Our clinical partners work with people who have a spinal cord injury and who stand and step on their own stimulated leg muscles. The muscles tire and the steps come out short. They want a powered lower limb exoskeleton that adds bursts of torque: 36 N m peak at each hip and knee, and 220 deg/s in free swing. Wearers weigh up to 80 kg and use a walker, with a helper and an overhead fall harness always there. It's for the gait lab, so indoors and dry. Figure on five a year.

It has to fit thighs from 400 to 450 mm and shanks from 400 to 460 mm between joints, a trunk 340 mm wide at the pelvis and 245 mm at the chest, and feet in ordinary shoes. Hips should go from 15 degrees back to 100 forward. Knees should bend to 100 degrees and never backwards. Keep it under 21 kg, and under 700 mm wide for the lab's doors. The lab charges 28.8 V packs; plan on about 580 W for the drives running steadily. It also carries our muscle stimulator, a box of 80 x 64 x 24 mm. If the power or the computer dies, the legs mustn't fold under the wearer. Wearer and helper must both be able to stop everything without the computer, and the helper must be able to free the joints afterwards. Fingers mustn't get into anything that moves.

On cost we're in the middle: good drives are worth paying for, tooling isn't. We have a small prototype shop with the usual machine tools, welding and a sewing room. An orthotist, sheet metal firms, foundries, moulders, printing bureaus, heat treaters and a board house are all within reach.

# The design

**Holding a standing wearer still**

An 80 kg wearer and a machine that I budget at 17 kg put 97 x 9.81 = 950 N on one foot. At heel-off this acts on the ball of the foot, about 109 mm ahead of the ankle: 104 N m, or 52 N m on each of two ankle hinges. The other case is a power failure with a knee slightly bent.

The joints must lock without current, so I need spring-applied brakes. A brake on the joint itself would have to give some 56 N m and would be too big to wear. Ahead of a 100:1 gear, 0.56 N m does the same, from a bought brake 45 mm across. The gear's friction helps it: at 60 % efficiency it slips at 56 / 0.6 = 93 N m. The size 20 strain-wave gear stands 95 N m for a moment, so the brake should slip before the gear is hurt. With only 2 N m to spare, that friction has to be measured, and each brake too: above 0.57 N m it slips too late, and the unit needs a stronger gear. A 0.7 N m brake would hold a deeper bend, but slip only at 117 N m. I stay with 0.56; what it can't hold needs a lock.

The motor is a 68 mm frameless outrunner with 0.071 N m/A. Through 100:1 at 60 %, 8.5 A gives 36 N m and the lasting 5 A gives 21 N m. Its 3,860 rpm at 28.8 V are 232 deg/s at the joint. A ratio of 80:1 would be faster, but would need 10.6 A for the same torque and leave 45 N m of holding.

**One power unit, four times**

With gear, motor and brake on one axis, the parts stack to 41 + 23 + 27 mm, and the output arm makes it 99 mm before any cover. Side by side, arm to chain takes 76 mm. That saves about 23 mm a side on the width, so motor and brake stand beside the gear, 72.9 mm away, on one 8 mm frame plate of milled 6061. An ANSI 25 chain on two 15-tooth sprockets joins them. At peak it pulls only 0.60 N m / 15.3 mm = 39 N, but it also carries the brake's hold, so it must not jump a tooth. Two forked acetal shoes ride on its rollers and take up wear.

Each shaft runs in one double-row angular contact bearing, which resists the chain's tilt without a second seat. The shafts are turned from 303 stainless.

The unit is symmetrical enough to serve both hips and both knees. Only the outer covers are handed, and the end block's clamp ring differs in size. At twenty units a year, moulds make no sense: the covers are printed in nylon powder with 2.5 mm walls. The arm swings in a slot in the outer cover, and a printed shutter that turns with the arm closes the slot from inside.

**Ends of travel**

A dog on the 7075 arm carries two polyurethane buffers on each flank, which meet aluminium posts on the plate. I estimate 1.6 kg m² for the train and 19 N m a degree for a pair of buffers. At 50 deg/s that is 0.6 J. With the motor still pushing, the buffers give about 4.5 degrees and the gear sees 87 N m. At 220 deg/s it would be nearly 12 J, and the gear would be overloaded. So two magnets in the shutter pass Hall switches 18 degrees before each buffer, and the servo module slows the joint by itself. The leg's own inertia isn't in the 1.6 kg m². It adds to this braking, which loads the gear, and to the buffers' give. Both have to be worked out with it, and the switches may have to act earlier. The knee touches its buffer 5 degrees before straight, so that the give isn't hyperextension.

**Thigh and shank**

Both units ride on the thigh with their square ends facing each other. A 25.4 mm stainless tube from the knee slides in an aluminium sleeve from the hip. At the slip torque the tube sees about 140 MPa beside its key slot. A double clamp collar locks the length, and the key screw keeps the knee square and the leg captive. The length runs from 390 mm, where the collar all but meets the knee block, to 465 mm.

The shank upright is milled 6061, 25 x 6 mm below its head. At a 5.2 mm length hole, 93 N m gives about 150 MPa. Three knobs set the shank from 390 to 470 mm in steps of 20. Calf and foot shells are 3 mm polypropylene, draped over each wearer's model. The side bars are 20 x 5 mm 304, at about 160 MPa at heel-off. The ankles are bought orthotic hinges, sprung 10 degrees each way. A fixed ankle would be simpler, but would block the shank's roll over the foot. The stirrup under the foot reaches an estimated 430 MPa in its tongue, so it is 420 steel, hardened after bending.

**A trunk that doesn't twist**

In a stride the hips push opposite ways. If the ABS side shell alone took the 93 N m through its four M5 screws, each would bear about 880 N on 5 x 4 mm. That is 44 MPa, and ABS yields at about 40. So a milled side block also bolts to an aluminium band behind the pelvis. At 50 x 8 mm the band sees 97 MPa of shear; at 6 mm it would see 168, past its yield.

The side shells are 4 mm ABS, bent hot, and the back shell is 3 mm, drape-formed. The pelvic belt closes in front, where a seated wearer reaches it. With both brakes slipping, 186 N m over 363 mm pulls it with 510 N; its 75 cm² of hook tape hold 750 N at 10 N/cm².

**Supply, cables and stopping**

Batteries, main board and stimulator sit on a bent tray in a backpack. Four 6.5 mm harnesses leave its floor in free loops that allow for the hip's travel. Each has its own keying, so none fits another's socket. Routed along the thigh, they would still need slack for the hip's 130 degrees and for the 75 mm of length setting.

The stop button faces outward behind the right side block, where hand, elbow or helper reach it. Either of its two contacts drops motors, stimulation and the brakes' supply without the controller. A spring-return key in the pack's floor frees hips or knees from the battery through its own fuse.

With that battery dead, the key would free nothing. So a reserve of ten lithium cells, 30 V and 1.5 Ah, stands beside the main board. Two open brakes take 14 W at 30 V, so its 45 Wh last over three hours. The main battery starts at 33.6 V but falls below 30 as it empties, so late releases draw on the reserve first. The helper notes how long they last, and it is replaced after two hours of them, 28 Wh, or after a year, not charged. Before each session, with the main battery still unplugged, the helper turns the key both ways and must hear the brakes click.

**Building and reaching things**

Each unit is built on its plate: bearing, gear and cap, stop posts, shafts, motor, brake, sprockets, arm and chain, then shutter, block and board. The harness is plugged in and tied before the covers close. The trunk comes next, then hip units, thighs, knee units and orthoses. Four screws open a unit, though a hip must first come off the trunk to bare its drive board, and the liners pull off their tape to bare the trunk's screws.

**Against the brief**

- Torque: met at 8.5 A if the gear reaches 60 %, to be tested. Motor and servo module stand 15 A for a moment, which leaves room if it doesn't.
- Speed: missed by choice near the stops, where the joint slows to 50 deg/s from 18 degrees before a buffer. Is a knee that slows from 23 degrees on fast enough for you? Elsewhere to be tested: 232 deg/s is the motor without load, so 220 leaves little for gear drag or a low battery. It takes 27.4 V before any drag, which a nearly empty pack may not give; the motor then needs a faster winding, with more amps for the same torque.
- Supply: met for the pack's current; 4 x 5 A x 28.8 V = 576 W for the drives. The 5 Ah pack would last a quarter of an hour at that, but the controller ends the session after 12 minutes, at a fifth of the charge. Heat isn't shown: with the gear at 60 %, and the motor's own loss on top, each unit keeps at least 57 of its 144 W under closed covers, so the temperatures of motor and covers have to be worked out.
- Range: met, but for the knee's end at straight; hips 20 back to 110 forward, knees to 110. The knee's last 5 degrees to straight are buffer travel. It stays out of hyperextension only if the limit switches have slowed it and no more than 5 x 19 = 95 N m presses it straight; to be tested. A solid stop must back the buffers at straight; its shock to the gear has to be worked out.
- Fit: met; thigh 390 to 465 mm, shank 390 to 470 mm, though steps of 20 can leave it 10 mm off (do your clinicians need finer ones?), 344 and 248 mm between the liners. With the thigh set under about 405 mm, the knee's cover presses 1 mm into the cuff's padded wrap. Shoes to be tested: shell and stirrup add 7 mm under the foot.
- Width: met, 626 mm over the hip covers.
- Mass: 17 kg is the budget. Trunk 6.5, thighs 8.8, shanks 2.8 and feet 1.0 add up to 19 kg. Both are under 21; to be weighed. At 19 kg the 950 N on the foot, and the stresses from it, rise by 2 %.
- Legs that don't fold: missed in a deep bend. On one leg the brake alone holds a knee bent about 16 degrees, or 14 at the longest setting, and on both legs about twice that. Rising and sitting rely on walker and fall harness. Each knee needs a spring-applied toothed lock past the gear, which the key frees too. Both legs bent 100 degrees ask 475 N x 0.468 m x sin 50° = 170 N m of each, so arm, tube, upright, the hips' hold, the lock's shock to leg and gear in mid-swing and its release under the wearer's weight have to be worked out anew, within the 2 kg left.
- Stop: met in the circuit. Release: met in the circuit too, with the computer, the main fuse or the main battery gone, since the key has its reserve battery. Both to be tested on every machine.
- Fingers: met at the drives' slots, by shutter and ribs, and over the covers, where a bending joint leaves the 25 mm that ISO 13854 asks for a finger. For that, side block and upright keep 76 mm from the axis, and the covers reach 51; at 64 mm the gap would be 13. Missed on the hip cover's inner side: the side block's lug stands only 217 - 204 = 13 mm from it, and in a deep bend the cover's flank slides over the lug's front. A printed filler on the lug, 10 mm thick, must close that gap to 3 mm, from the band up to the block. The stops of the bought ankle hinges are to be tested. The covers don't keep water out and have no vents, so it stays indoors.
- Stimulator: met in size, 80 x 64 x 24 mm have their place on the tray. I assume lugs with holes 96 mm apart and a 5 V supply; does yours have them?
- Volume and cost: no piece needs a production mould. Not costed.

The model below still lacks the knee locks, the solid stops and the fillers behind the hip covers. Nobody should wear the machine until all three are built in and tested.

design.py (build123d, millimetres) builds the pieces and their assembly, and ends with product, the parts list, where each made piece names the folder of its shop programs. Its other words: bodies: what moves as one, the first standing still; joins: how the copies of a body hold; joints: a tree, each at 0 in the pose drawn; flexible: thin and springy; stops: copies that meet at the end of a range; couples: gears, screws, belts and cables; cables: drawn only; order: each copy with the way it comes from, and how far; show: about six seconds of the product at work; stands: false if it is held, hung or bolted down; mounted: what a wall, door or bench holds; set: formed after fitting; bends: pressed aside as the other moves; yearly: how many are made in a year; spec: the ratings, loads, sizes and flows of such a product; drives: what moves each axis. Part 1 of 4:

FILE: design.py
"""Motor-assisted hip-knee exoskeleton: a trunk orthosis with backpack, four like power units, telescoping thighs and hinged ankle-foot orthoses."""
import functools
import math

from build123d import *


LEFT, RIGHT = 1, -1  # the wearer faces -y; his left is +x
SIDES = {LEFT: "left", RIGHT: "right"}

# ---------------------------------------------------------------- skeleton
HIP_Z, UNIT_X = 1050, 265  # hip axis above the floor; frame plates from the middle
THIGH, THIGH_LEAST, THIGH_MOST, SHANK = 425, 390, 465, 430
HIP_RANGE, KNEE_RANGE, ANKLE_RANGE = (-20, 110), (0, 110), (-10, 10)  # flexion from straight standing
HIP_POSE, KNEE_POSE, ANKLE_POSE = {LEFT: 0, RIGHT: 7}, {LEFT: 14, RIGHT: 21}, {LEFT: 5, RIGHT: 0}
CLEAR = {2.5: 2.7, 3: 3.4, 4: 4.5, 5: 5.5, 6: 6.6}  # clearance holes
PITCH = {2.5: 0.45, 3: 0.5, 4: 0.7, 5: 0.8, 6: 1.0}
SUNK = 2.24  # countersinks of ISO 10642, in diameters
LEAD = 0.5  # lead-in of bores and spigots


def polar(radius, angle, x=0):
    return x + radius * math.cos(math.radians(angle)), radius * math.sin(math.radians(angle))


def bolt_circle(d, count, first, x=0):
    return [polar(d / 2, first + 360 * k / count, x) for k in range(count)]


def both_sides(*spots):
    return [(x, s * y) for x, y in spots for s in (1, -1)]


# ---------------------------------------------------------------- power unit
# Its origin is on the joint's axis, in the plate's inner face; x runs to the motor and z away from the wearer.
COVER_R, COVER_END, COVER_HALF, COVER_WALL = 51, 116, 48, 2.5
COVER_CORNER, COVER_EDGE, INNER_EDGE, SEAM_Z = 9, 9, 5, -35
COVER_GROOVE = (1, 0.6)  # the seam round the outer cover, level with the plate's face: width and depth
SLOT_W, SLOT_END, SLOT_BACK = 10, 59, 65  # the output arm's slot: width, end beside the motor, degrees on the extension side; the arm stays 25 mm from both ends
SHUTTER_R, SHUTTER_T, SHUTTER_BORE, SHUTTER_SCREWS = 47.8, 1.2, 46, both_sides((-30, 7))  # turns with the arm, and shuts the slot from inside
RIB_X, RIB_Y, RIB_T, LIP_X, LIP_L = (35, 61), 38.8, 2, 76, 24  # ribs shut the slot's straight end, and lips locate the outer cover
FINGER_R = COVER_R + 25  # no flank of a cover comes nearer to side block or shank upright than its crown does, but for the block's lug, 13 mm inside the hip's cover
COVER_SCREWS, COVER_BOSS, COVER_FLOOR = both_sides((50, 42), (94, 42)), 9, 4  # bosses inside the covers
GROMMET_D, GROMMET_NOTCH, CABLE_D, HARNESS_END = 9, 8, 6.5, 105
TIE_X, TIE_W, TIE_T, TIE_HOLE = 108, 2.5, 1, 3.2  # the harness is plugged in and tied to the drive board before the covers go on
TIE_HOLES = both_sides((TIE_X, (CABLE_D + TIE_T) / 2))

CHAIN_PITCH, ROLLER_D, LINK_H = 6.35, 3.3, 5.6  # ANSI 25
TEETH, RUN_LINKS, GEAR_RATIO = 15, 11, 100  # two like sprockets and 38 links; the whole ratio is the gear's
PITCH_R, SPROCKET_HUB, WRAP_LINKS = CHAIN_PITCH / 2 / math.sin(math.pi / TEETH), 19, round(TEETH / 4)
LAST_ROLLER = Vector(polar(PITCH_R, 180 - WRAP_LINKS * 360 / TEETH))
KINK = 2  # a shoe presses the middle link of each run of the new chain in by so much
MOTOR_X = round(CHAIN_PITCH + 2 * (LAST_ROLLER.X + math.sqrt((RUN_LINKS // 2 * CHAIN_PITCH) ** 2 - KINK ** 2)), 1)
MID_LINK = Vector(MOTOR_X / 2, LAST_ROLLER.Y - KINK)
CHAIN_Z, TOOTH_W, SHAFT_TOP, SET_SCREW_Z = 38.5, 2.8, 40, 34
# Two forked shoes ride on the rollers. Slid 5 mm further in, they take up 2.8 mm, 1 % of the chain; slid out, they slacken it
SHOE_W, SHOE_T, SHOE_R, SHOE_FLANK, SHOE_END, SHOE_BACK_OFF, SHOE_POST_L, WASHER_T = 14, 2.5, 30, 10, 46, 2, 29, 0.5
SHOE_SCREWS = both_sides(*((MID_LINK.X, y) for y in (32, 39.5)))

PLATE_R, PLATE_END, PLATE_T, PLATE_CORNER = 48, 113, 8, 7  # frame plate
POCKET_X, POCKET_Y, POCKET_SIZE, POCKET_DEPTH, POCKET_R = 72, 35, (32, 18), 5, 4
WINDOW_X, WINDOW_SIZE = 43, (9, 26)  # way for the motor's leads
BOSS_D, MOTOR_SEAT_Z, MOTOR_SHOULDER_D = 32, 9, 23
MOTOR_BEARING, INPUT_BEARING = (17, 26, 7, 19.9), (8, 22, 11, 12.4)  # double-row 3803 and 30/8: bore, outside, width, inner ring
BOSS_TOP, MOTOR_SEAT, INPUT_SEAT = MOTOR_SEAT_Z + MOTOR_BEARING[2], MOTOR_BEARING[1] - 0.02, INPUT_BEARING[1] - 0.01  # N7 and M7 seats
MOTOR_PCD = 39
STATOR_SCREWS, BRAKE_SCREWS = bolt_circle(MOTOR_PCD, 3, 0), bolt_circle(MOTOR_PCD, 3, 60)
BLOCK_SCREWS, POST_SPOTS = both_sides((107, 19), (107, 31)), both_sides((46, 32), (94, 32))
DOWEL, DOWELS, DOWEL_SLIP = (4, 12), both_sides((107, 9)), 0.02  # they locate the end block

GEAR_D, GEAR_L, GEAR_PILOT, GEAR_SPIGOT, OUTPUT_Z, OUTPUT_PILOT = 70, 24, 56, 3, -26, 20  # flat strain wave unit of size 20
GEAR_SCREWS, OUTPUT_SCREWS = bolt_circle(64, 8, 22.5), bolt_circle(32, 6, 30)
WAVE_HUB_TOP, WAVE_SCREW_Z, SET_SCREW = 15, 11, 4
CAP_D, CAP_FLANGE_TOP, CAP_TOP, INPUT_SEAT_Z, SEAL_GAP = 72, 12, 30.5, 18, 1.2  # stepped gear cap
CAP_MOUTH, CAP_SEAL_Z, INPUT_SEAT_TOP = GEAR_SPIGOT + 0.2, GEAR_SPIGOT + SEAL_GAP, INPUT_SEAT_Z + INPUT_BEARING[2]
CAP_PILOT_R = (GEAR_PILOT - 0.04) / 2
CAP_LOWER = [(25.7, CAP_MOUTH), (25.7, CAP_SEAL_Z), (CAP_PILOT_R - 0.3, CAP_SEAL_Z), (CAP_PILOT_R, CAP_SEAL_Z + 0.3), (CAP_PILOT_R, PLATE_T), (CAP_D / 2, PLATE_T)]
CAP_UPPER = [(CAP_D / 2, CAP_FLANGE_TOP), (28, CAP_FLANGE_TOP), (28, 14), (20, 22), (20, 24), (15, 24), (15, CAP_TOP - 1), (14, CAP_TOP)]
CAP_ROOF, CAP_BORE = 15, 19
CAP_INSIDE = [(24, CAP_MOUTH), (24, CAP_ROOF - 2), (22, CAP_ROOF), (INPUT_SEAT / 2 + LEAD, CAP_ROOF), (INPUT_SEAT / 2, CAP_ROOF + LEAD), (INPUT_SEAT / 2, INPUT_SEAT_TOP),
              (CAP_BORE / 2, INPUT_SEAT_TOP), (CAP_BORE / 2, CAP_TOP)]
RING_GROOVE, RING_T, RING_W = (23, 1.1), 1, 2  # plain retaining ring for a 22 mm bore; it takes the wave generator's 60 N of thrust

# Shafts, as (radius, z) from one end to the other, with their flats (from, to)
# Each runs in one double-row bearing, whose rows stand back to back and act as two bearings 13 and 12 mm apart. At peak torque the chain pulls 39 N:
# 1.0 N m tilts the motor shaft 3 arcmin, which is 0.015 of the brake's 0.1 gap, and 0.6 N m moves the wave generator 0.02 off its centre
SHAFT_D, STEM_D, SLIP, FLAT_DEPTH, SHAFT_COLLAR, INPUT_COLLAR = 8, 6, 0.03, 0.6, 19.5, 11
SPIGOT_D, SPIGOT_L, SPIGOT_PLAY = 6, 4, 0.02  # the rotor shaft has the whole journal; the brake shaft centres in its end, and clamps the inner ring
JOURNAL_END, SPIGOT_R = MOTOR_SEAT_Z + 0.2, (SPIGOT_D - SPIGOT_PLAY) / 2
SPIGOT_HOLES = [(SPIGOT_D, SPIGOT_L + 1), (SPIGOT_D - 0.2, SPIGOT_L + 2)]  # reamed and drilled: size and depth
SHAFT_R, STEM_R, JOURNAL_R = (SHAFT_D - SLIP) / 2, (STEM_D - SLIP) / 2, MOTOR_BEARING[0] / 2
INPUT_FOOT, BRAKE_FOOT, SPIDER_Z, SPIDER_ARM_Z, SPIDER_TOP = -6, -27, 24, 28, 31
INPUT_SHAFT = [(SHAFT_R - LEAD, INPUT_FOOT), (SHAFT_R, INPUT_FOOT + LEAD), (SHAFT_R, WAVE_HUB_TOP), (INPUT_COLLAR / 2, WAVE_HUB_TOP), (INPUT_COLLAR / 2, INPUT_SEAT_Z), (SHAFT_D / 2, INPUT_SEAT_Z),
               (SHAFT_D / 2, INPUT_SEAT_TOP), (SHAFT_R, INPUT_SEAT_TOP + LEAD), (SHAFT_R, SHAFT_TOP - LEAD), (SHAFT_R - LEAD, SHAFT_TOP)]
BRAKE_SHAFT = [(SHAFT_R - LEAD, BRAKE_FOOT), (SHAFT_R, BRAKE_FOOT + LEAD), (SHAFT_R, 5), (SHAFT_COLLAR / 2, 5), (SHAFT_COLLAR / 2, MOTOR_SEAT_Z), (SPIGOT_R, MOTOR_SEAT_Z),
               (SPIGOT_R, MOTOR_SEAT_Z + SPIGOT_L - LEAD), (SPIGOT_R - LEAD, MOTOR_SEAT_Z + SPIGOT_L)]
ROTOR_SHAFT = [(JOURNAL_R - 0.3, JOURNAL_END), (JOURNAL_R, JOURNAL_END + 0.3), (JOURNAL_R, BOSS_TOP), (SHAFT_COLLAR / 2, BOSS_TOP), (SHAFT_COLLAR / 2, SPIDER_Z), (STEM_R, SPIDER_Z),
               (STEM_R, SHAFT_TOP - LEAD), (STEM_R - LEAD, SHAFT_TOP)]
SPROCKET_FLAT, BRAKE_FLAT, NOTCH_W = (SPIDER_TOP + 0.5, SHAFT_TOP), (BRAKE_FOOT, -17), SET_SCREW + 0.2
INPUT_NOTCHES = [(z - NOTCH_W / 2, z + NOTCH_W / 2) for z in (WAVE_SCREW_Z, SET_SCREW_Z)]  # closed flats, whose walls take the thrust from the set screws
SHAFT_SCREWS, ROTOR_SCREWS = bolt_circle(12.6, 3, 60), bolt_circle(54, 3, 60)
SPIDER_HUB, SPIDER_ARM_W, SHAFT_HEAD_D = 22, 12, 4.8
ROTOR_BORE, SPIDER_PILOT_Z = 42, 25  # a step on each arm of the spider centres the rotor
SPIDER_PILOT = ROTOR_BORE - SLIP
ROTOR_D, BRAKE_D, BRAKE_FLANGE, BRAKE_GAP = 68, 45, 6, 0.1  # flat frameless motor and spring-applied brake

ARM_T, ARM_W, ARM_L, ARM_HUB, ARM_SPIGOT, ARM_BOLTS = 8, 28, 150, 46, 2, (92, 113, 134)
ARM_Z = OUTPUT_Z - ARM_T
MAGNET_D, MAGNET_H, MAGNET_SEAT = 6, 4, 1.5  # of the absolute angle sensor
# A dog on the arm carries two buffers on each flank, which meet the flat flank of a post at each end of the range. The limit switches bring the joint there at 50 deg/s
KNEE_CUSHION = 5  # a knee meets its buffer so many degrees before it is straight, so that the give isn't hyperextension
HIP_TOUCH, KNEE_TOUCH = HIP_RANGE, (KNEE_RANGE[0] + KNEE_CUSHION, KNEE_RANGE[1])
DOG_REACH, DOG_W, DOG_TOP = (37, 47), 20, -1.5
BUFFER_D, BUFFER_L, BUFFER_R, BUFFER_Z, BUFFER_STUD = 10, 12, sum(DOG_REACH) / 2, (-6.5, -18.5), (4, 5)  # they have room to bulge between gear and cover
STOP_D, STOP_R, STOP_SEAT, STOP_SPIGOT, STOP_TIP, STOP_THREAD = 10, 41, 2, 1.8, -23.5, 12  # a post stands on the plate's face, and its spigot in a seat
STOP_HOLLOW = GEAR_D / 2 + 0.2  # the gear's case keeps it from turning
DOG_HALF, BUFFER_SPAN = (math.degrees(math.asin(chord / 2 / BUFFER_R)) for chord in (DOG_W, BUFFER_L))
DOG_FLANK = DOG_HALF + BUFFER_SPAN
STOP_LEAD = 2 * DOG_FLANK
DOG_FLANKS = [(Vector(polar(BUFFER_R, 180 - s * DOG_HALF)), Vector(polar(1, s * (90 - DOG_FLANK)))) for s in (1, -1)]  # each flank's middle, and the way to its post
BUFFER_SEATS = [(at + Vector(0, 0, z), out) for at, out in DOG_FLANKS for z in BUFFER_Z]
ENDS = sorted({end for touch in (HIP_TOUCH, KNEE_TOUCH) for end in zip(touch, (-1, 1))})  # where a buffer touches, and the way there; a plate and a shutter serve any joint
STOP_ANGLES = {at: 180 + at + way * STOP_LEAD for at, way in ENDS}
STOP_SPOTS = both_sides(*(polar(STOP_R, angle) for angle in STOP_ANGLES.values()))
# Limit switches: two magnets in the shutter, each over its own Hall switch on the drive board from 18 degrees before its buffer touches to 6 after.
# The servo module then brakes to 50 deg/s toward that stop, within 10 degrees, by the motor's Hall sensors alone: it needs neither controller nor angle sensor
LIMIT_R, LIMIT_ANGLE, LIMIT_LEAD, LIMIT_MAGNET, LIMIT_SEAT = 36, 25, 6, (10, 3), 10.3
LIMIT_SWITCHES = both_sides(polar(LIMIT_R, LIMIT_ANGLE))
MAGNET_ANGLES = {at: way * (LIMIT_LEAD - LIMIT_ANGLE) - at for at, way in ENDS}
MAGNET_SPOTS = both_sides(*(polar(LIMIT_R, angle) for angle in MAGNET_ANGLES.values()))
POST_L, BOARD_T = 40, 1.6  # drive board on its standoffs
GROMMET_Z = CABLE_D / 2 - POST_L
BOARD_HALF = [(-9, 9), (26, 9), (26, 37), (104, 37), (104, 8), (112, 8)]
DRIVE_BOARD = [(x, -y) for x, y in BOARD_HALF] + BOARD_HALF[::-1]
SERVO, SERVO_AT, SERVO_ROW, SERVO_PIN = (43.2, 31.8), (68, 0), 14, 2.54  # plug-in servo drive
DRIVE_PLUGS = {"supply": (99, 20), "signals": (99.5, -18), "phases": (61.6, 29), "halls": (60, -29), "brake": (76, -30)}

# ---------------------------------------------------------------- thigh
TONGUE_X, TONGUE_T, BLOCK_X, BLOCK_END, BLOCK_HALF, BLOCK_WING, BLOCK_WALL = 101, 8, 117, 141, 37, 20, 6
TUBE_Z, TUBE_X, SLIT, CLAMP_SCREWS = -10, 116.5, 1.5, [(123, 29), (135, 29)]  # the tubes' axis and ends in a unit; a block's slit and screws
CROSS_X, SPOT_D, SPOT_DEPTH = 129, 9, 1  # a screw across each block pins its tube, and sets the knee square to the hip
SLEEVE_D, SLEEVE_BORE, SLEEVE_L = 31.75, 25.55, 120  # 1 1/4 inch tube, bored for the femoral tube to slide in
SIGHT_D, SIGHT_HOLES = 6, (36, 64)  # from the sleeve's top; the tube shows in them
TUBE_D, TUBE_WALL, TUBE_L, KEY_W, TUBE_PLAY = 25.4, 2.1, 155, 5.1, 0.05  # 1 inch tube
COLLAR_H, COLLAR_HALF, COLLAR_FOOT, COLLAR_EAR, COLLAR_SCREW_Y, CUFF_SCREW_Y, CUFF_THREAD = 24, 22, 41, (18, 34), 28, 14, 11
KEY_AT = SLEEVE_L - COLLAR_H / 4  # one screw goes through collar and sleeve into the tube's slot: with both clamps slack, the leg stays captive and square
KEY_SLOT = [length - 2 * TUBE_X - KEY_AT for length in (THIGH_LEAST, THIGH_MOST)]  # from the tube's lower end
LEG_X = UNIT_X + TUBE_Z
CUFF_X, CUFF_T, CUFF_TOP, CUFF_BOTTOM, PAD_T = LEG_X - COLLAR_FOOT, 4, -178, -318, 6
CUFF_FLAT, CUFF_EDGE, CUFF_CURL, CUFF_R = 45, 58, 5, 24
COLLAR_Z = -TUBE_X - SLEEVE_L
CUFF_RIVET_Y, WRAP_Z, WRAP_W, RIVET_GAP = 35, {LEFT: -204, RIGHT: -260}, 60, 14  # on each leg, rear wrap, buckle and tongue run at one level
FRONT_WRAP_Z, FRONT_WRAP_L, REAR_WRAP_L, WRAP_TONGUE_W = -238, 350, 235, 30
WRAP_RIVETS = {side: [z + s * RIVET_GAP / 2 for s in (1, -1)] for side, z in WRAP_Z.items()}
CUFF_RIVET_Z = WRAP_RIVETS[LEFT] + WRAP_RIVETS[RIGHT]
BUCKLE_T, BUCKLE_RIVETS = 2, both_sides((-9, 16))  # from the wrap's end
LOOP_RIVETS, LOOP_WINDOW, LOOP_BAR = both_sides((-9, RIVET_GAP / 2)), 7, 3.5  # the loops that the white straps double back through
HOOK_T, HOOK_TAB, HOOK_TAPE = 2, (50, 28), (70, 50)  # hook tape, for the straps' looped faces: at 10 N/cm2 a tab holds 140 N and a patch 350 N

# ---------------------------------------------------------------- shank and foot (origin on the knee's axis, in the middle plane)
SHELL_T, CALF_TOP, CALF_BOTTOM, CALF_OUTER = 3, -70, -360, 213
CALF_INNER_TOP, CALF_INNER_BOTTOM, CALF_FLAT = 73, 106, 12  # the medial wall leans; both walls are flat up to CALF_FLAT behind the axis
CALF_BACK = [(-20, 56), (-130, 68), (-250, 59), (-330, 49), (-410, 42)]  # z and y of the calf's back
# The shells are formed and trimmed for each wearer, so the calf's rim clears his knee whatever the shank's length.
CALF_FRONT, CALF_DIP = {"lateral": (-34, -32), "medial": (-68, -28)}, 0.16  # y of the trim lines at top and bottom; the top edge's fall toward the back
CALF_MIDDLE = (CALF_INNER_TOP + CALF_OUTER) / 2
CALF_LEAN = math.atan2(CALF_INNER_BOTTOM - CALF_INNER_TOP, CALF_TOP - CALF_BOTTOM)
CALF_CORNER, CALF_SCREWS, STRAP_ROOTS, LEG_STRAP_W = 18, (-130, -150, -190, -230, -310, -350), [(-23, -105), (-22, -322)], (38, 32)
CALF_RIVETS = [[(y, z + s * RIVET_GAP / 2) for s in (1, -1)] for y, z in STRAP_ROOTS]
# Every screw and rivet in the calf and foot shells is countersunk, and flush on the skin's side. The countersinks leave a third of the wall
SHELL_SCREW, SHELL_SCREW_HOLE = 4, 5
# The lateral bar runs up behind the upright's head to take the calf strap's pull
BAR_W, BAR_T, BAR_TOP, BAR_BOTTOM, BAR_KNEE, BAR_BOLTS = 20, 5, -120, -415, -380, (-386, -398)
BAR_TIP, MEDIAL_FULL = 14, 70  # the bars taper as their moment falls: width at the top, and the medial one's length at full width
UPRIGHT_W, UPRIGHT_T, UPRIGHT_HEAD, UPRIGHT_NECK, UPRIGHT_BOTTOM = 25, 6, 38, -149, -340
EDGE_HOLES, EDGE_HOLE = [(z, way) for z in (-120, -131, -142) for way in (1, -1)], (4, 6)  # a row of small holes in each edge of the head: size and depth
ROOF = KNEE_RANGE[1] - 90  # the slope of the upright's top, along which the knee's cover lies when fully bent
UPRIGHT_TOP = -round(FINGER_R / math.cos(math.radians(ROOF)))
LENGTH_HOLES, LENGTH_HOLE_D, KNOB_SPOTS = range(-170, -331, -20), 5.2, (-210, -250, -290)  # moved from hole to hole, the knobs set the shank from 390 to 470
TIP_SLOT_W, TIP_SLOT_DEPTH = 6, 0.5  # at every length, the calf screws' ends lie over a length hole or this slot in the upright's head
TIP_SLOT = (CALF_SCREWS[0] + LENGTH_HOLES[0] - KNOB_SPOTS[0], LENGTH_HOLES[0] - LENGTH_HOLES.step)
ARM_FACE = UNIT_X + ARM_Z
ANKLE_INNER = CALF_INNER_TOP + (CALF_TOP - BAR_KNEE) * math.tan(CALF_LEAN)
FOOT_X, ANKLE_HALF = (CALF_OUTER + ANKLE_INNER) / 2, (CALF_OUTER - ANKLE_INNER) / 2
# The foot's origin is the middle of the ankle's axis.
SOLE_Z, HEEL_Y, HEEL_H, SOLE_R, LAST_DRAFT, TRIM_TILT = -75, 60, 60, 13, 4, 12.3
TRIM = Pos(0, HEEL_Y, SOLE_Z + HEEL_H) * Rot(TRIM_TILT, 0, 0)  # the foot shell's own frame: z = 0 is its rim, which falls toward the toe
LAST = [(3, -42, 36), (-5, -172, 44), (-12, -221, 34)]  # heel, ball and toe inside the rim: x, y, radius
# The stirrup hugs the heel, and goes into the wearer's shoe with the shell. At heel-off, 950 N on the ball of the foot is 52 N m on each ankle joint:
# 200 MPa of shear in the stirrup's bends and 430 MPa in its tongue (hardened, it yields at 1100), and 160 MPa in the bars.
STIRRUP_T, STIRRUP_R, STIRRUP_HALF, STIRRUP_KNEE = 4, 12, (46, 39), -20  # half widths inside its heads and at the sole; where its legs begin to lean in
FINGER_TOP, FINGER_TIP, HEAD_HALF, SQUARE, SQUARE_PLAY = 26, 3.5, 11, 8, 0.2  # each head ends in a finger between the joint's stops, and sits on its square hub
PLATE_FRONT, PLATE_REAR, TOE_TONGUE, HEEL_TONGUE, TONGUE_HALF = -42, 13, -100, 22, 10  # under the sole
SOLE_RIVETS, RIVET_SINKS = [(0, 12), (-14, -25), (14, -25), (0, -88)], (8, 6.5)  # countersunk in shell and stirrup, and flush with both
INSTEP_ROOT, INSTEP_RISE = (-44, -49), 0.35

# ---------------------------------------------------------------- trunk (heights from the floor)
TRUNK_BOTTOM, TRUNK_TOP, TRUNK_FRONT, SIDE_T = 995, 1400, -55, 4
PELVIS, CHEST, WAIST_R = (182, 1075), (134, 1235), 120  # half widths of the side shells, and where their slope begins and ends
WAIST_SLOPE = (PELVIS[0] - CHEST[0]) / (CHEST[1] - PELVIS[1])
SIDE_REAR, BACK_FRONT, BACK_Y, BACK_R, SEAM_RIVET_Y, BACK_DRAFT = 60, 43, 109, 44, 52, 1.4  # the back shell's riveted seams and draft
SEAM_RIVETS, SEAM_GAP = (1110, 1200, 1270, 1375), round((SIDE_REAR - SEAM_RIVET_Y) * math.tan(math.radians(BACK_DRAFT)), 1)
SIDE_BLOCK_Z, SIDE_BLOCK_HALF, LUG_T, SIDE_BLOCK_R = (HIP_Z + FINGER_R, 1199), 22, 10, 6.5
BEVEL, BEVEL_X, BEVEL_R = HIP_RANGE[1] - 90, 211, 6  # the block's underside slopes over the hip's cover, as this lies when fully bent
SIDE_SCREWS = [(y, z) for y in (-13, 13) for z in (1138, 1182)]
BAND_Z, BAND_W, BAND_T, BAND_RIVETS = 1035, 50, 8, (-60, 0, 60)  # rear pelvic band: opposed hips at 36 N m twist it 3.5 degrees at 40 MPa, the brakes' 93 N m at 100 MPa
BAND_BOLTS = [(y, BAND_Z + dz) for y in (-13, 13) for dz in (-15, 15)]
FORM_PLAY = 0.4  # over the side of a formed shell that didn't lie on the tool
BAND_X, BAND_Y = PELVIS[0] + SHELL_T + 2 * FORM_PLAY, BACK_Y + SHELL_T + FORM_PLAY
SIDE_LOOP = (-25, 1366)  # a spare strap loop above the chest strap
WEBBING_T, PADDED_T, BELT_W, CHEST_STRAP_Z, PELVIC_STRAP_Z, BELT_RIVET_Y, BELT_RIVETS = 2, 4, 55, 1320, 1037, -40, (-14, 14)
BELTS = {LEFT: {"Pelvic flap": PELVIC_STRAP_Z}, RIGHT: {"Pelvic strap": PELVIC_STRAP_Z, "Chest strap": CHEST_STRAP_Z}}  # by the shell that they are riveted to
SHOULDER_W, SHOULDER_T, SHOULDER_ROOT = 66, 5, (52, 1462)
PANEL_Y, PANEL_T, PACK_HALF, PACK_BOTTOM, PACK_TOP, PACK_BACK = BACK_Y + SHELL_T + 0.1, 5, 140, 1100, 1478, 250  # the shell comes out 0.1 thicker at its back
PACK_ARCH, PACK_EDGE, PACK_T, PACK_DRAFT = 105, 40, 3, 3
ZIP_SLIDER_Z, ZIP_SLIDER, ZIP_PULLER = 1244, (12, 18), (9, 28)
PACK_POCKET = (236, 100, 1168, 290)  # width, height, middle and back
TRAY_Y, TRAY_T, TRAY_TOP = PANEL_Y + PANEL_T, 1.5, 1440  # the tray and what it carries
TRAY_FACE = TRAY_Y + TRAY_T
TRAY_SCREWS, SPACER_D = [(x, z) for x in (-70, 70) for z in (1125, 1385)], 10  # spacers carry the screws' pull through the padded panel
BATTERY, BATTERY_Z, BATTERY_PLAY, STRAP_FOOT = (150, 40, 70), 1172, 0.3, 13
RESERVE, RESERVE_AT = (36, 36, 106), (-108, 1290)  # the release key's own battery, on hook-and-loop tape beside the main board
MAIN_BOARD, MAIN_Z, MAIN_POSTS, MAIN_POST_L = (170, 100), 1290, [(x, y) for x in (-79, 0, 79) for y in (-44, 44)], 10
STIMULATOR, STIMULATOR_Z, STIMULATOR_BOLT_X = (80, 24, 64), 1392, 48
TRAY_NUTS = [(s * x, z + s * dz, t) for s in SIDES for x, z, dz, t in ((BATTERY[0] / 2 + STRAP_FOOT, BATTERY_Z, 0, TRAY_T), (0, BATTERY_Z, BATTERY[2] / 2 + STRAP_FOOT, TRAY_T),
                                                                       (STIMULATOR_BOLT_X, STIMULATOR_Z, 0, 2))]  # x, z, and the thickness that each screw holds
SOCKET_SPOTS = {(side, joint): (side * x, 160) for side in SIDES for joint, x in (("hip", 45), ("knee", 85))}
# Each harness has a keying of its own, so that its plug enters no other socket: the name's ending, and the angle from the wide key to the narrow one
KEYINGS = dict(zip(SOCKET_SPOTS, [("", 70), (" B", 140), (" C", 210), (" D", 280)]))
SOCKET_KEYS, SOCKET_KEY_H = (2.6, 1.4), 1.2
SOCKET_D, PLUG_END = 16, 46  # each harness plugs into the pack's floor
ROCKER, STEP_SOCKET, STOP_GLAND, RELEASE_KEY = (40, 208), (85, 208), (-114, 140), (-92, 208)  # in the pack's floor, so that the release key's wires never leave the pack
# A box behind the right side block turns the stop button outward, to the wearer's hand or elbow and to his helper
BOX_DEPTH, BOX_WALL, BOX_INSET, BOX_SCREWS, BOX_GLAND_X = 42, 2.5, 8, [(226.5, z) for z in (1132, 1193)], 197
BOX_Y, STOP_BUTTON_Z = SIDE_BLOCK_HALF + (BOX_DEPTH - BOX_WALL) / 2, 1171
MAIN_PLUGS = {"battery": (75, -21.6), "switch": (14, 38), "stop": (-14, 38), "key": (-52, 44), "stimulator": (-20, -40), "step": (52, 43), "reserve": (-75, -20)}  # on the board, whose y points down
HARNESS_PLUGS, PLUG_GAP = {unit: (0.8 * x, 30) for unit, (x, _) in SOCKET_SPOTS.items()}, 10


# ---------------------------------------------------------------- helpers
X, Y, Z = Vector(1, 0, 0), Vector(0, 1, 0), Vector(0, 0, 1)
ON, UNDER = (Align.CENTER, Align.CENTER, Align.MIN), (Align.CENTER, Align.CENTER, Align.MAX)


def level(z):
    return Plane.XY.offset(z)


def outline(corners, plane=Plane.XY):
    """A sketch through corners (x, y) or (x, y, radius)."""
    if sum(a[0] * b[1] - a[1] * b[0] for a, b in zip(corners, [*corners[1:], corners[0]])) < 0:
        corners = corners[::-1]
    with BuildSketch(plane) as sketch:
        Polygon(*(c[:2] for c in corners), align=None)
        for x, y, radius in (c for c in corners if len(c) > 2 and c[2]):
            fillet(sketch.vertices().sort_by_distance((x, y, 0))[0], radius)
    return sketch.sketch


def half_section(profile):
    """What a solid of revolution is turned from: profile (radius, z), closed along the axis."""
    return outline([(0, profile[0][1]), *profile, (0, profile[-1][1])], Plane.XZ)


def holes(spots, d, z0, z1):
    with Locations(*((x, y, min(z0, z1)) for x, y in spots)):
        Cylinder(d / 2, abs(z1 - z0), align=ON, mode=Mode.SUBTRACT)


def cross_hole(at, along, d, depth):
    with Locations(Plane(at, z_dir=along)):
        Cylinder(d / 2, depth, align=ON, mode=Mode.SUBTRACT)


def blind_thread(at, along, size, depth):
    """A tapped hole whose drill goes three pitches further."""
    cross_hole(at, along, size, depth)
    cross_hole(at, along, size - PITCH[size], depth + 3 * PITCH[size])


def countersinks(spots, z, into, inner, outer):
    """90 degree cones in the face at z; into is the way, up or down, in which the metal lies."""
    with Locations(*(Plane((x, y, z), z_dir=(0, 0, into)) for x, y in spots)):
        Cone(outer / 2, inner / 2, (outer - inner) / 2, align=ON, mode=Mode.SUBTRACT)


def flat_on_shaft(radius, span, way):
    with Locations((way * (radius - FLAT_DEPTH + 1), 0, span[0])):
        Box(2, 2 * radius, span[1] - span[0], align=ON, mode=Mode.SUBTRACT)


def on_side(side, point):
    """A point or direction of the left side, on either side."""
    x, y, z = point
    return Vector(side * x, y, z)


def mirrored(part):
    with BuildPart() as other:
        add(part)
        mirror(about=Plane.YZ, mode=Mode.REPLACE)
    return other.part


class Strip:
    """A blank that is bent along a path: sheet metal, hot plastic, foam or webbing.
    path: the corners of its underside's middle line, in one plane; up: the way its thickness goes at the start; radius: inside, one for all bends or one each.
    The flat blank runs along x from 0 to length. Give it a shape with cut()."""

    def __init__(self, path, up, thickness, radius, k=0.5):
        path, self.thickness, self.k, self.bends = [Vector(p) for p in path], thickness, k, []
        radii = radius if isinstance(radius, tuple) else [radius] * (len(path) - 2)
        self.start = Plane(path[0], x_dir=path[1] - path[0], z_dir=up)
        self.places = [self.start.location]  # where the flat lies for each straight stretch
        for corner, after, r in zip(path[1:], path[2:], radii):
            out = self.local(after) - self.local(corner)
            angle = math.atan2(out.Z, out.X)
            self.fold(self.local(corner).X - (r + thickness * (angle > 0)) * math.tan(abs(angle) / 2), math.degrees(angle), 0, r)
        self.length = self.local(path[-1]).X

    @classmethod
    def draped(cls, start, heading, up, thickness, folds, length):
        """A soft strap as it hangs. folds: the straight length before each, its angle, its skew across the strap, and its radius."""
        strip, x = cls([start, Vector(start) + Vector(heading)], up, thickness, 0), 0
        for straight, angle, skew, radius in folds:
            x = strip.fold(x + straight, angle, skew, radius)
        strip.length = length
        return strip

    def fold(self, x, angle, skew, radius):
        """Adds a bend that begins at x on the middle line, and gives the x at which it ends."""
        across, allowance = Vector(polar(1, skew)), math.radians(abs(angle)) * (radius + self.k * self.thickness)
        self.bends.append(dict(start=Vector(x, 0, 0), across=across, along=Vector(-across.Y, across.X, 0), allowance=allowance, angle=angle, radius=radius))
        self.places.append(self.places[-1] * self.curl(self.bends[-1], 1))
        return x + allowance / across.X

    def onto(self, point, up, radius):
        """Adds the bend that lays the underside in the plane through point, with the thickness toward up."""
        at = self.local(point)
        normal = (self.local(Vector(point) + Vector(up)) - at).normalized()
        across = Vector(normal.X, normal.Y).normalized() * math.copysign(1, normal.X)
        angle = math.atan2(-normal.dot(across), normal.Z)
        lead = (radius + self.thickness * (angle > 0)) * math.tan(abs(angle) / 2) / across.X
        return self.fold(normal.dot(at) / normal.X - lead, math.degrees(angle), math.degrees(math.asin(across.Y)), radius)

    def local(self, point, stretch=-1):
        return (self.places[stretch].inverse() * Pos(point)).position

    def hinge(self, bend):
        return Axis(bend["start"] + Vector(0, 0, bend["radius"] + self.thickness if bend["angle"] > 0 else -bend["radius"]), bend["along"])

    def curl(self, bend, share):
        axis = self.hinge(bend)
        return Pos(axis.position) * Location((0, 0, 0), tuple(axis.direction), -bend["angle"] * share) * Pos(-axis.position - bend["across"] * bend["allowance"] * share)

    def flat(self, point, stretch):
        """Where a point of a straight stretch lies on the blank."""
        return tuple(self.local(Vector(point), stretch))[:2]

    def cut(self, shape, holes=(), windows=()):
        """shape: a width, or corners of the blank; holes: (point, stretch, diameter); windows: (point, stretch, length, width)."""
        if not isinstance(shape, list):
            shape = [(0, -shape / 2, 3), (self.length, -shape / 2, 3), (self.length, shape / 2, 3), (0, shape / 2, 3)]
        self.corners, self.holes, self.windows = shape, [(*self.flat(p, n), d) for p, n, d in holes], [(*self.flat(p, n), a, b) for p, n, a, b in windows]
        return self

    def blank(self):
        edge = outline(self.corners)
        with BuildSketch() as blank:
            add(edge)
            for x, y, d in self.holes:
                with Locations((x, y)):
                    Circle(d / 2, mode=Mode.SUBTRACT)
            for x, y, length, width in self.windows:
                with Locations((x, y)):
                    Rectangle(length, width, mode=Mode.SUBTRACT)
        return blank.face()

    def chord(self, blank, bend, share):
        """The ends of the line across the blank, so far through a bend."""
        middle = bend["start"] + bend["across"] * bend["allowance"] * share
        line = blank.intersect(Edge.make_line(middle - bend["along"] * 600, middle + bend["along"] * 600))
        ends = sorted((Vector(v) for v in line.vertices()), key=bend["along"].dot)
        return ends[0], ends[-1]

    def section(self, blank, bend, share):
        a, b = self.chord(blank, bend, share)
        rise = Vector(0, 0, self.thickness)
        return self.curl(bend, share) * Face(Wire.make_polygon([a, b, b + rise, a + rise]))

    def bent(self):
        blank, stretches, zones = self.blank(), [], []
        for before, after, place in zip([None, *self.bends], [*self.bends, None], self.places):
            face = blank
            if before:
                face = face.split(Plane(before["start"] + before["across"] * before["allowance"], z_dir=before["across"]), Keep.TOP)
            if after:
                face = face.split(Plane(after["start"], z_dir=after["across"]), Keep.BOTTOM)
                steps = max(4, round(abs(after["angle"]) / 12))
                zones.append((after, place, [place * self.section(blank, after, n / steps) for n in range(steps + 1)]))
            stretches.append(place * face)
        with BuildPart() as strip:
            for face, place in zip(stretches, self.places):
                extrude(face, self.thickness, dir=Plane(place).z_dir)
            for bend, place, sections in zones:
                if abs(bend["across"].Y) < 1e-6 and max(s.area for s in sections) - min(s.area for s in sections) < 1e-4:
                    axis = self.hinge(bend).located(place)
                    revolve(sections[0], axis.reverse() if bend["angle"] > 0 else axis, abs(bend["angle"]))
                else:
                    loft(sections)
        return strip.part


# ---------------------------------------------------------------- power unit: made pieces
def unit_outline(radius, end, corner, z):
    """Round about the joint, square at the motor."""
    with BuildSketch(level(z)) as sketch:
        Circle(radius)
        Rectangle(end, 2 * radius, align=(Align.MIN, Align.CENTER))
        fillet(sketch.vertices().group_by(Axis.X)[-1], corner)
    return sketch.sketch


def at_motor(spots):
    return [(MOTOR_X + x, y) for x, y in spots]


def plate_pockets():
    with BuildSketch(level(PLATE_T)) as sketch:
        with Locations(*both_sides((POCKET_X, POCKET_Y))):
            RectangleRounded(*POCKET_SIZE, POCKET_R)
    return sketch.sketch


def plate_window():
    with BuildSketch() as sketch:
        with Locations((WINDOW_X, 0)):
            RectangleRounded(*WINDOW_SIZE, POCKET_R)
    return sketch.sketch


def make_frame_plate():
    with BuildPart() as plate:
        extrude(unit_outline(PLATE_R, PLATE_END, PLATE_CORNER, 0), PLATE_T)
        with Locations((MOTOR_X, 0)):
            Cylinder(BOSS_D / 2, BOSS_TOP, align=ON)
        extrude(plate_pockets(), -POCKET_DEPTH, mode=Mode.SUBTRACT)
        extrude(plate_window(), PLATE_T, mode=Mode.SUBTRACT)
        holes([(0, 0)], GEAR_PILOT, 0, PLATE_T)  # H7 pilot of gear and cap
        countersinks([(0, 0)], 0, 1, GEAR_PILOT, GEAR_PILOT + 2 * LEAD)
        countersinks([(0, 0)], PLATE_T, -1, GEAR_PILOT, GEAR_PILOT + 2 * LEAD)
        holes([(MOTOR_X, 0)], MOTOR_SHOULDER_D, 0, BOSS_TOP)
        holes([(MOTOR_X, 0)], MOTOR_SEAT, MOTOR_SEAT_Z, BOSS_TOP)  # seat of bearing 3803
        countersinks([(MOTOR_X, 0)], BOSS_TOP, -1, MOTOR_SEAT, MOTOR_SEAT + 2 * LEAD)
        holes(GEAR_SCREWS + COVER_SCREWS + at_motor(STATOR_SCREWS), CLEAR[3], 0, PLATE_T)
        countersinks(at_motor(STATOR_SCREWS), 0, 1, CLEAR[3], SUNK * 3)
        holes(at_motor(BRAKE_SCREWS) + SHOE_SCREWS + POST_SPOTS, 3, 0, PLATE_T)
        holes(DOWELS, DOWEL[0] + DOWEL_SLIP, 0, PLATE_T)
        holes(BLOCK_SCREWS + STOP_SPOTS, CLEAR[5], 0, PLATE_T)
        holes(STOP_SPOTS, STOP_D + 0.1, 0, STOP_SEAT)
    return plate.part


def make_gear_cap():
    with BuildPart() as cap:
        revolve(outline(CAP_LOWER + CAP_UPPER + CAP_INSIDE[::-1], Plane.XZ))
        holes([(0, 0)], RING_GROOVE[0], INPUT_SEAT_Z - RING_GROOVE[1], INPUT_SEAT_Z)
        holes(GEAR_SCREWS, CLEAR[3], PLATE_T, CAP_FLANGE_TOP)
    return cap.part


def make_input_shaft():
    with BuildPart() as shaft:
        revolve(half_section(INPUT_SHAFT))
        for notch in INPUT_NOTCHES:
            flat_on_shaft(SHAFT_R, notch, -1)
    return shaft.part


def make_brake_shaft():
    with BuildPart() as shaft:
        revolve(half_section(BRAKE_SHAFT))
        flat_on_shaft(SHAFT_R, BRAKE_FLAT, 1)
        holes(SHAFT_SCREWS, 2.5, 0, BOSS_TOP)
    return shaft.part


def make_rotor_shaft():
    with BuildPart() as shaft:
        revolve(half_section(ROTOR_SHAFT))
        flat_on_shaft(STEM_R, SPROCKET_FLAT, 1)
        holes(SHAFT_SCREWS, CLEAR[2.5], MOTOR_SEAT_Z, SPIDER_Z)
        for d, depth in SPIGOT_HOLES:
            holes([(0, 0)], d, JOURNAL_END, JOURNAL_END + depth)
        countersinks([(0, 0)], JOURNAL_END, 1, SPIGOT_D, SPIGOT_D + 2 * LEAD)
    return shaft.part


def spider_outline():
    with BuildSketch(level(SPIDER_ARM_Z)) as sketch:
        Circle(SPIDER_HUB / 2 + 1)
        for x, y in ROTOR_SCREWS:
            SlotCenterPoint((x / 2, y / 2), (x, y), SPIDER_ARM_W)
        fillet([v for v in sketch.vertices() if abs(math.hypot(v.X, v.Y) - SPIDER_HUB / 2 - 1) < 1e-3 and abs(v.Y) > 1e-3], 4.5)
    return sketch.sketch


def make_rotor_spider():
    with BuildPart() as spider:
        pilot = SPIDER_PILOT / 2
        revolve(half_section([(pilot - LEAD, SPIDER_PILOT_Z), (pilot, SPIDER_PILOT_Z + LEAD), (pilot, SPIDER_ARM_Z)]))
        extrude(spider_outline(), SPIDER_Z - SPIDER_ARM_Z, mode=Mode.INTERSECT)
        extrude(spider_outline(), SPIDER_TOP - SPIDER_ARM_Z)
        with Locations((0, 0, SPIDER_Z)):
            Cylinder(SPIDER_HUB / 2, SPIDER_ARM_Z - SPIDER_Z, align=ON)
        holes([(0, 0)], STEM_D, SPIDER_Z, SPIDER_TOP)
        holes(SHAFT_SCREWS, CLEAR[2.5], SPIDER_Z, SPIDER_TOP)
        holes(SHAFT_SCREWS, SHAFT_HEAD_D, SPIDER_ARM_Z, SPIDER_TOP)
        holes(ROTOR_SCREWS, CLEAR[3], SPIDER_ARM_Z, SPIDER_TOP)
    return spider.part


def arm_outline():
    with BuildSketch(level(ARM_Z)) as sketch:
        Circle(ARM_HUB / 2)
        Rectangle(ARM_L, ARM_W, align=(Align.MAX, Align.CENTER))
        corners = sketch.vertices().group_by(Axis.X)
        fillet(corners[1], 12)
        fillet(sketch.vertices().group_by(Axis.X)[0], 4)
    return sketch.sketch


def dog_outline(inner=DOG_REACH[0], plane=level(OUTPUT_Z)):
    """A piece of a ring, whose flanks are square to the buffers."""
    flanks = outline([tuple(at + Vector(-out.Y, out.X) * reach)[:2] for at, out in DOG_FLANKS for reach in (BUFFER_D, -BUFFER_D)])
    with BuildSketch(plane) as sketch:
        Circle(DOG_REACH[1])
        Circle(inner, mode=Mode.SUBTRACT)
        add(flanks, mode=Mode.INTERSECT)
    return sketch.sketch


def make_output_arm():
    """The trunk's upright at a hip, the shank's bracket at a knee."""
    with BuildPart() as arm:
        extrude(arm_outline(), ARM_T)
        with Locations((0, 0, OUTPUT_Z)):
            Cylinder((OUTPUT_PILOT - 0.04) / 2, ARM_SPIGOT, align=ON)
        chamfer(arm.edges().sort_by(Axis.Z)[-1], LEAD)
        extrude(dog_outline(), DOG_TOP - OUTPUT_Z)
        holes(OUTPUT_SCREWS, CLEAR[5], ARM_Z, OUTPUT_Z)
        countersinks(OUTPUT_SCREWS, ARM_Z, 1, CLEAR[5], SUNK * 5)
        holes([(0, 0)], MAGNET_D + 0.1, ARM_Z, ARM_Z + MAGNET_SEAT)
        holes([(-at, 0) for at in ARM_BOLTS], CLEAR[6], ARM_Z, OUTPUT_Z)
        holes(SHUTTER_SCREWS, 3, ARM_Z, OUTPUT_Z)
        for at, out in BUFFER_SEATS:
            blind_thread(at, -out, BUFFER_STUD[0], BUFFER_STUD[1] + 1)
    return arm.part


def stop_outline():
    """Like the dog's, about the post's spigot."""
    return dog_outline(STOP_HOLLOW, Plane.XY.shift_origin((STOP_R, 0, 0)))


def make_stop_post():
    with BuildPart() as post:
        extrude(stop_outline(), STOP_TIP)
        Cylinder(STOP_D / 2, STOP_SPIGOT, align=ON)
        chamfer(post.edges().sort_by(Axis.Z)[-1], LEAD)
        blind_thread((0, 0, STOP_SPIGOT), (0, 0, -1), 5, STOP_THREAD)
    return post.part


def chain_shoe():
    """Its origin is between the two rollers that it presses, and x is the way it slides out."""
    tip = math.sqrt((SHOE_R + ROLLER_D / 2) ** 2 - (CHAIN_PITCH / 2) ** 2) - SHOE_R / math.cos(math.radians(SHOE_FLANK))
    half, slot, end, root = SHOE_W / 2, CLEAR[3] / 2, SHOE_END - MID_LINK.Y, SHOE_SCREWS[0][1] - SHOE_BACK_OFF - MID_LINK.Y
    shoulder = lambda s: (tip + half * math.tan(math.radians(SHOE_FLANK)), s * half, 1)
    prong = lambda s: [shoulder(s), (end, s * half, 2), (end, s * slot, 1), (root - slot, s * slot, slot - 0.1)]
    return Strip([(0, 0, 0), (end, 0, 0)], (0, 0, 1), SHOE_T, 0).cut([*prong(-1), *prong(1)[::-1], (tip, 0, SHOE_R)])


def make_shutter():
    """A shallow cup under the output arm, whose rim runs behind the slot. Its floor has the seats of the limit magnets."""
    with BuildPart() as shutter:
        with Locations((0, 0, ARM_Z - SHUTTER_T)):
            Cylinder(SHUTTER_R, SEAM_Z + SLOT_W + 0.5 - ARM_Z + SHUTTER_T, align=ON)
        holes([(0, 0)], 2 * (SHUTTER_R - SHUTTER_T), ARM_Z, 0)
        with Locations((0, 0, ARM_Z)):
            Box(ARM_L, ARM_W + 0.6, -ARM_Z, align=(Align.MAX, Align.CENTER, Align.MIN), mode=Mode.SUBTRACT)
        holes([(0, 0)], SHUTTER_BORE, ARM_Z - SHUTTER_T, ARM_Z)
        holes(SHUTTER_SCREWS, CLEAR[3], ARM_Z - SHUTTER_T, ARM_Z)
        with Locations(*((x, y, ARM_Z) for x, y in MAGNET_SPOTS)):
            Cylinder(LIMIT_SEAT / 2 + SHUTTER_T, LIMIT_MAGNET[1], align=ON)
        holes(MAGNET_SPOTS, LIMIT_SEAT, ARM_Z, 0)
    return shutter.part


def cover_half(inset, top, edge):
    """The covers' skin from the seam to one face, or the room inside it."""
    with BuildPart() as skin:
        extrude(unit_outline(COVER_R - inset, COVER_END - inset, COVER_CORNER + 1 - inset, SEAM_Z), top - math.copysign(inset, top) - SEAM_Z)
        fillet(skin.edges().group_by(Axis.Z)[-1 if top > 0 else 0], edge - inset)
    return skin.part


def cover_bosses(z):
    with BuildSketch(level(z)) as sketch:
        with Locations(*COVER_SCREWS):
            Circle(COVER_BOSS / 2)
    return sketch.sketch


def cover_groove():
    depth = COVER_GROOVE[1]
    outside, floor = (unit_outline(COVER_R - inset, COVER_END - inset, COVER_CORNER + 1 - inset, 0) for inset in (-depth, depth))
    with BuildSketch(level(PLATE_T)) as sketch:
        add(outside)
        add(floor, mode=Mode.SUBTRACT)
    return sketch.sketch


def make_outer_cover(side):
    with BuildPart() as cover:
        add(cover_half(0, COVER_HALF, COVER_EDGE))
        extrude(cover_groove(), COVER_GROOVE[0], mode=Mode.SUBTRACT)
        add(cover_half(COVER_WALL, COVER_HALF, COVER_EDGE), mode=Mode.SUBTRACT)
        extrude(cover_bosses(PLATE_T), COVER_HALF - 1.5 - PLATE_T)
        with Locations(*((x, math.copysign(COVER_R - 4, y), PLATE_T) for x, y in COVER_SCREWS)):  # ribs from the bosses to the wall
            Box(2.5, 4, COVER_HALF - 5 - PLATE_T, align=ON)
        holes(COVER_SCREWS, CLEAR[3], PLATE_T, COVER_HALF)
        holes(COVER_SCREWS, 6.2, PLATE_T + COVER_FLOOR, COVER_HALF)
        far = 2 * COVER_R
        extrude(outline([(0, 0), polar(far, 180 - side * SLOT_BACK), (-far, 0), (-far, -side * far), (0, -side * far)], level(SEAM_Z)), SLOT_W, mode=Mode.SUBTRACT)
        extrude(outline([(0, SEAM_Z), (SLOT_END, SEAM_Z), (SLOT_END, SEAM_Z + SLOT_W, SLOT_W / 2), (0, SEAM_Z + SLOT_W)], Plane.XZ), side * far, mode=Mode.SUBTRACT)
        with Locations((COVER_END, 0, SEAM_Z)):  # gate for the end block's tongue
            Box(12, 2 * BLOCK_HALF + 0.8, 0.4 - SEAM_Z, align=ON, mode=Mode.SUBTRACT)
    return cover.part


def make_inner_cover():
    with BuildPart() as cover:
        add(cover_half(0, -COVER_HALF, INNER_EDGE))
        add(cover_half(COVER_WALL, -COVER_HALF, INNER_EDGE), mode=Mode.SUBTRACT)
        extrude(cover_bosses(0), 1.5 - COVER_HALF)
        holes(COVER_SCREWS, 4, 0, -10)  # heat-set inserts M3
        with Locations((COVER_END - COVER_WALL / 2, 0, SEAM_Z)):  # this tab shuts the outer cover's gate
            Box(COVER_WALL, 2 * BLOCK_HALF, -TONGUE_T - 0.4 - SEAM_Z, align=ON)
        for x, y in both_sides((LIP_X, COVER_R - COVER_WALL - 1.3)):
            with Locations((x, y, 1.5 - COVER_HALF)):
                Box(LIP_L, RIB_T, COVER_HALF + SEAM_Z + 3, align=ON)
            with Locations((x, y + math.copysign(1, y), 3 - COVER_HALF)):
                Box(LIP_L, RIB_T, COVER_HALF + SEAM_Z - 3, align=ON)
        with Locations(*((x, y, 1.5 - COVER_HALF) for x, y in both_sides((sum(RIB_X) / 2, RIB_Y)))):
            Box(RIB_X[1] - RIB_X[0], RIB_T, COVER_HALF + SEAM_Z + SLOT_W, align=ON)
        cross_hole((COVER_END, 0, GROMMET_Z), (-1, 0, 0), GROMMET_D, COVER_WALL)
        with Locations((COVER_END, 0, GROMMET_Z)):  # the cover slides over the harness; the end block hides this notch
            Box(2 * COVER_WALL + 1, GROMMET_NOTCH, -GROMMET_Z, align=ON, mode=Mode.SUBTRACT)
    return cover.part

def drive_board_outline():
    return outline([(*corner, 2) for corner in DRIVE_BOARD])


def make_drive_board():
    with BuildPart() as board:
        extrude(drive_board_outline(), BOARD_T)
        holes(POST_SPOTS, 3.2, 0, BOARD_T)
        holes(TIE_HOLES, TIE_HOLE, 0, BOARD_T)
    return board.part


# ---------------------------------------------------------------- power unit: bought pieces
def make_gear_case():
    """Rigid ring and the outer race of the crossed-roller bearing."""
    with BuildPart() as case:
        pilot = GEAR_PILOT / 2 - 0.01
        revolve(outline([(25, GEAR_SPIGOT), (pilot, GEAR_SPIGOT), (pilot, 0), (GEAR_D / 2, 0), (GEAR_D / 2, 1 - GEAR_L), (GEAR_D / 2 - 1, -GEAR_L), (23.05, -GEAR_L),
                         (23.05, -21), (26, -18), (23.05, -15), (23.05, -13.5), (26.5, -13.5), (26.5, -5), (25, -5)], Plane.XZ))
        holes(GEAR_SCREWS, 3, 0, -10)
    return case.part


def make_gear_output():
    """Flexible cup and output flange."""
    with BuildPart() as cup:
        revolve(outline([(0, OUTPUT_Z + 3), (OUTPUT_PILOT / 2, OUTPUT_Z + 3), (OUTPUT_PILOT / 2, OUTPUT_Z), (23, OUTPUT_Z), (23, -20.98), (25.93, -18), (23, -15.02), (23, -13),
                         (24.9, -13), (24.9, 2), (24.1, 2), (24.1, -12), (0, -12)], Plane.XZ))
        holes(OUTPUT_SCREWS, 5, OUTPUT_Z, OUTPUT_Z + 10)
    return cup.part


def make_wave_generator():
    with BuildPart() as cam:
        with BuildSketch(level(INPUT_FOOT)):
            Ellipse(24.05, 23.5)
        extrude(amount=7.5)
        with BuildSketch(level(INPUT_FOOT + 7.5)):  # the thin ball bearing's gap
            Ellipse(22.5, 22)
            Ellipse(19, 18.5, mode=Mode.SUBTRACT)
        extrude(amount=-2, mode=Mode.SUBTRACT)
        with Locations((0, 0, INPUT_FOOT + 5.5)):
            with PolarLocations(20.5, 18):
                Cylinder(1.2, 1.5, align=ON)
        Cylinder(8, WAVE_HUB_TOP, align=ON)
        holes([(0, 0)], SHAFT_D, INPUT_FOOT, WAVE_HUB_TOP)
        cross_hole((0, 0, WAVE_SCREW_Z), (-1, 0, 0), SET_SCREW, 9)
    return cam.part


def make_stator():
    with BuildPart() as stator:
        with Locations((0, 0, PLATE_T)):
            Cylinder(23, 16, align=ON)
        with Locations((0, 0, PLATE_T + 3)):  # Hall sensor board
            Cylinder(ROTOR_D / 2 - 1, 1.2, align=ON)
        with BuildSketch(level(PLATE_T + 5.5)):  # twelve wound teeth
            Circle(29)
            with PolarLocations(27, 12, 15):
                Rectangle(8, 1.6, mode=Mode.SUBTRACT)
        extrude(amount=10.5)
        holes([(0, 0)], BOSS_D + 0.04, PLATE_T, BOSS_TOP + 0.1)  # the step in its bore keeps the bearing in its seat
        holes([(0, 0)], MOTOR_SHOULDER_D, PLATE_T, SPIDER_Z)
        holes(STATOR_SCREWS, 3, PLATE_T, PLATE_T + 8)
    return stator.part


def make_rotor():
    with BuildPart() as rotor:
        r = ROTOR_D / 2
        revolve(outline([(31.5, 13.5), (r, 13.5), (r, SPIDER_ARM_Z - 1), (r - 1, SPIDER_ARM_Z), (ROTOR_BORE / 2, SPIDER_ARM_Z), (ROTOR_BORE / 2, SPIDER_ARM_Z - 3.2),
                         (31.5, SPIDER_ARM_Z - 3.2)], Plane.XZ))
        with BuildSketch(level(14)):  # fourteen magnets
            Circle(32)
            Circle(29.5, mode=Mode.SUBTRACT)
            with PolarLocations(30, 14):
                Rectangle(6, 2, mode=Mode.SUBTRACT)
        extrude(amount=9.5)
        holes(ROTOR_SCREWS, 3, SPIDER_Z, SPIDER_ARM_Z)
    return rotor.part


def make_brake_body():
    """Magnet body, armature and end plate on three spacers."""
    with BuildPart() as brake:
        r = BRAKE_D / 2
        revolve(outline([(6, 0), (r, 0), (r, -18), (r - 1, -18), (r - 1, -18.4), (r, -18.4), (r, -21), (8.5, -21), (8.5, -17), (6, -17)], Plane.XZ))
        with Locations(*((x, y, -21) for x, y in STATOR_SCREWS)):
            Cylinder(2.2, 3, align=UNDER)
        revolve(outline([(8.5, -24), (r, -24), (r, BRAKE_FOOT), (8.5, BRAKE_FOOT)], Plane.XZ))
        holes(BRAKE_SCREWS, CLEAR[3], 0, BRAKE_FOOT)
        with BuildSketch(level(-BRAKE_FLANGE)):
            for x, y in BRAKE_SCREWS:
                SlotCenterPoint((1.2 * x, 1.2 * y), (x, y), 6.6)
        extrude(amount=BRAKE_FOOT, mode=Mode.SUBTRACT)
    return brake.part


def make_brake_disc():
    with BuildPart() as disc:
        revolve(half_section([(7.5, BRAKE_FOOT), (7.5, BRAKE_GAP - 24), (15.5, BRAKE_GAP - 24), (15.5, -21 - BRAKE_GAP), (7.5, -21 - BRAKE_GAP), (7.5, -18)]))
        with BuildSketch(level(BRAKE_FOOT)):  # D bore
            Circle(SHAFT_D / 2)
            with Locations((SHAFT_D / 2 - FLAT_DEPTH + 1, 0)):
                Rectangle(2, SHAFT_D, mode=Mode.SUBTRACT)
        extrude(amount=10, mode=Mode.SUBTRACT)
    return disc.part


def make_sprocket(bore, way, nose=None):
    """ANSI 25, with a set screw's thread toward way. nose: the height of the bearing's inner ring, if it bears on one."""
    with BuildPart() as sprocket:
        with BuildSketch(level(CHAIN_Z - TOOTH_W / 2)):
            Circle(CHAIN_PITCH * (0.6 + 1 / math.tan(math.pi / TEETH)) / 2)
            with PolarLocations(PITCH_R, TEETH, 90 - 90 * way):
                Circle(ROLLER_D / 2 + 0.08, mode=Mode.SUBTRACT)
                Polygon((-0.7, -1.55), (2.5, -3), (2.5, 3), (-0.7, 1.55), align=None, mode=Mode.SUBTRACT)
        extrude(amount=TOOTH_W)
        with Locations((0, 0, SPIDER_TOP)):
            Cylinder(SPROCKET_HUB / 2, CHAIN_Z - SPIDER_TOP, align=ON)
        if nose:
            with Locations((0, 0, nose)):
                Cylinder(INPUT_COLLAR / 2, SPIDER_TOP - nose, align=ON)
        holes([(0, 0)], bore, INPUT_SEAT_TOP, SHAFT_TOP)
        cross_hole((0, 0, SET_SCREW_Z), (way, 0, 0), SET_SCREW, SPROCKET_HUB)
    return sprocket.part


def make_chain():
    wrapped = [polar(PITCH_R, 180 - 360 * k / TEETH) for k in range(WRAP_LINKS)]
    pressed, count = MID_LINK - Vector(CHAIN_PITCH / 2, 0), RUN_LINKS // 2
    pins = wrapped + [tuple(LAST_ROLLER + (pressed - LAST_ROLLER) * (k / count))[:2] for k in range(count + 1)]
    pins += [(MOTOR_X - x, y) for x, y in pins[::-1]]
    pins += [(x, -y) for x, y in pins[-2:0:-1]]
    links = list(zip(pins, pins[1:] + pins[:1]))
    with BuildPart() as chain:
        with BuildSketch(level(CHAIN_Z)):
            with Locations(*pins):
                Circle(ROLLER_D / 2)
        extrude(amount=2.4, both=True)
        for plates, z in ((links[::2], 1.6), (links[1::2], 2.35)):
            with BuildSketch(level(CHAIN_Z + z), level(CHAIN_Z - z - 0.75)):
                for a, b in plates:
                    SlotCenterPoint(((a[0] + b[0]) / 2, (a[1] + b[1]) / 2), b, LINK_H)
            extrude(amount=0.75)
    return chain.part


def make_servo_module():
    """A small board on two pin headers, with its bridge and capacitors."""
    with BuildPart() as module:
        for y, pins in ((SERVO_ROW, 11), (-SERVO_ROW, 17)):
            with Locations((0, y)):
                Box(pins * SERVO_PIN, SERVO_PIN, 2.5, align=ON)
        with Locations((0, 0, 2.5)):
            Box(*SERVO, BOARD_T, align=ON)
        with Locations((0, 0, 2.5 + BOARD_T)):
            with Locations((-8, 6)), GridLocations(7, 7.5, 3, 2):
                Box(5, 6, 1, align=ON)
            with Locations((-8, -7)):
                Box(9, 9, 1.4, align=ON)
            with Locations((13, 0)), GridLocations(0, 9, 1, 3):
                Cylinder(3.2, 5, align=ON)
    return module.part


def make_hexagon_spacer(length):
    with BuildPart() as post:
        with BuildSketch():
            RegularPolygon(5.5 / 2, 6, major_radius=False)
        extrude(amount=-length)
        Cylinder(1.5, 6, align=ON)
        holes([(0, 0)], 3, -length, 8 - length)
    return post.part
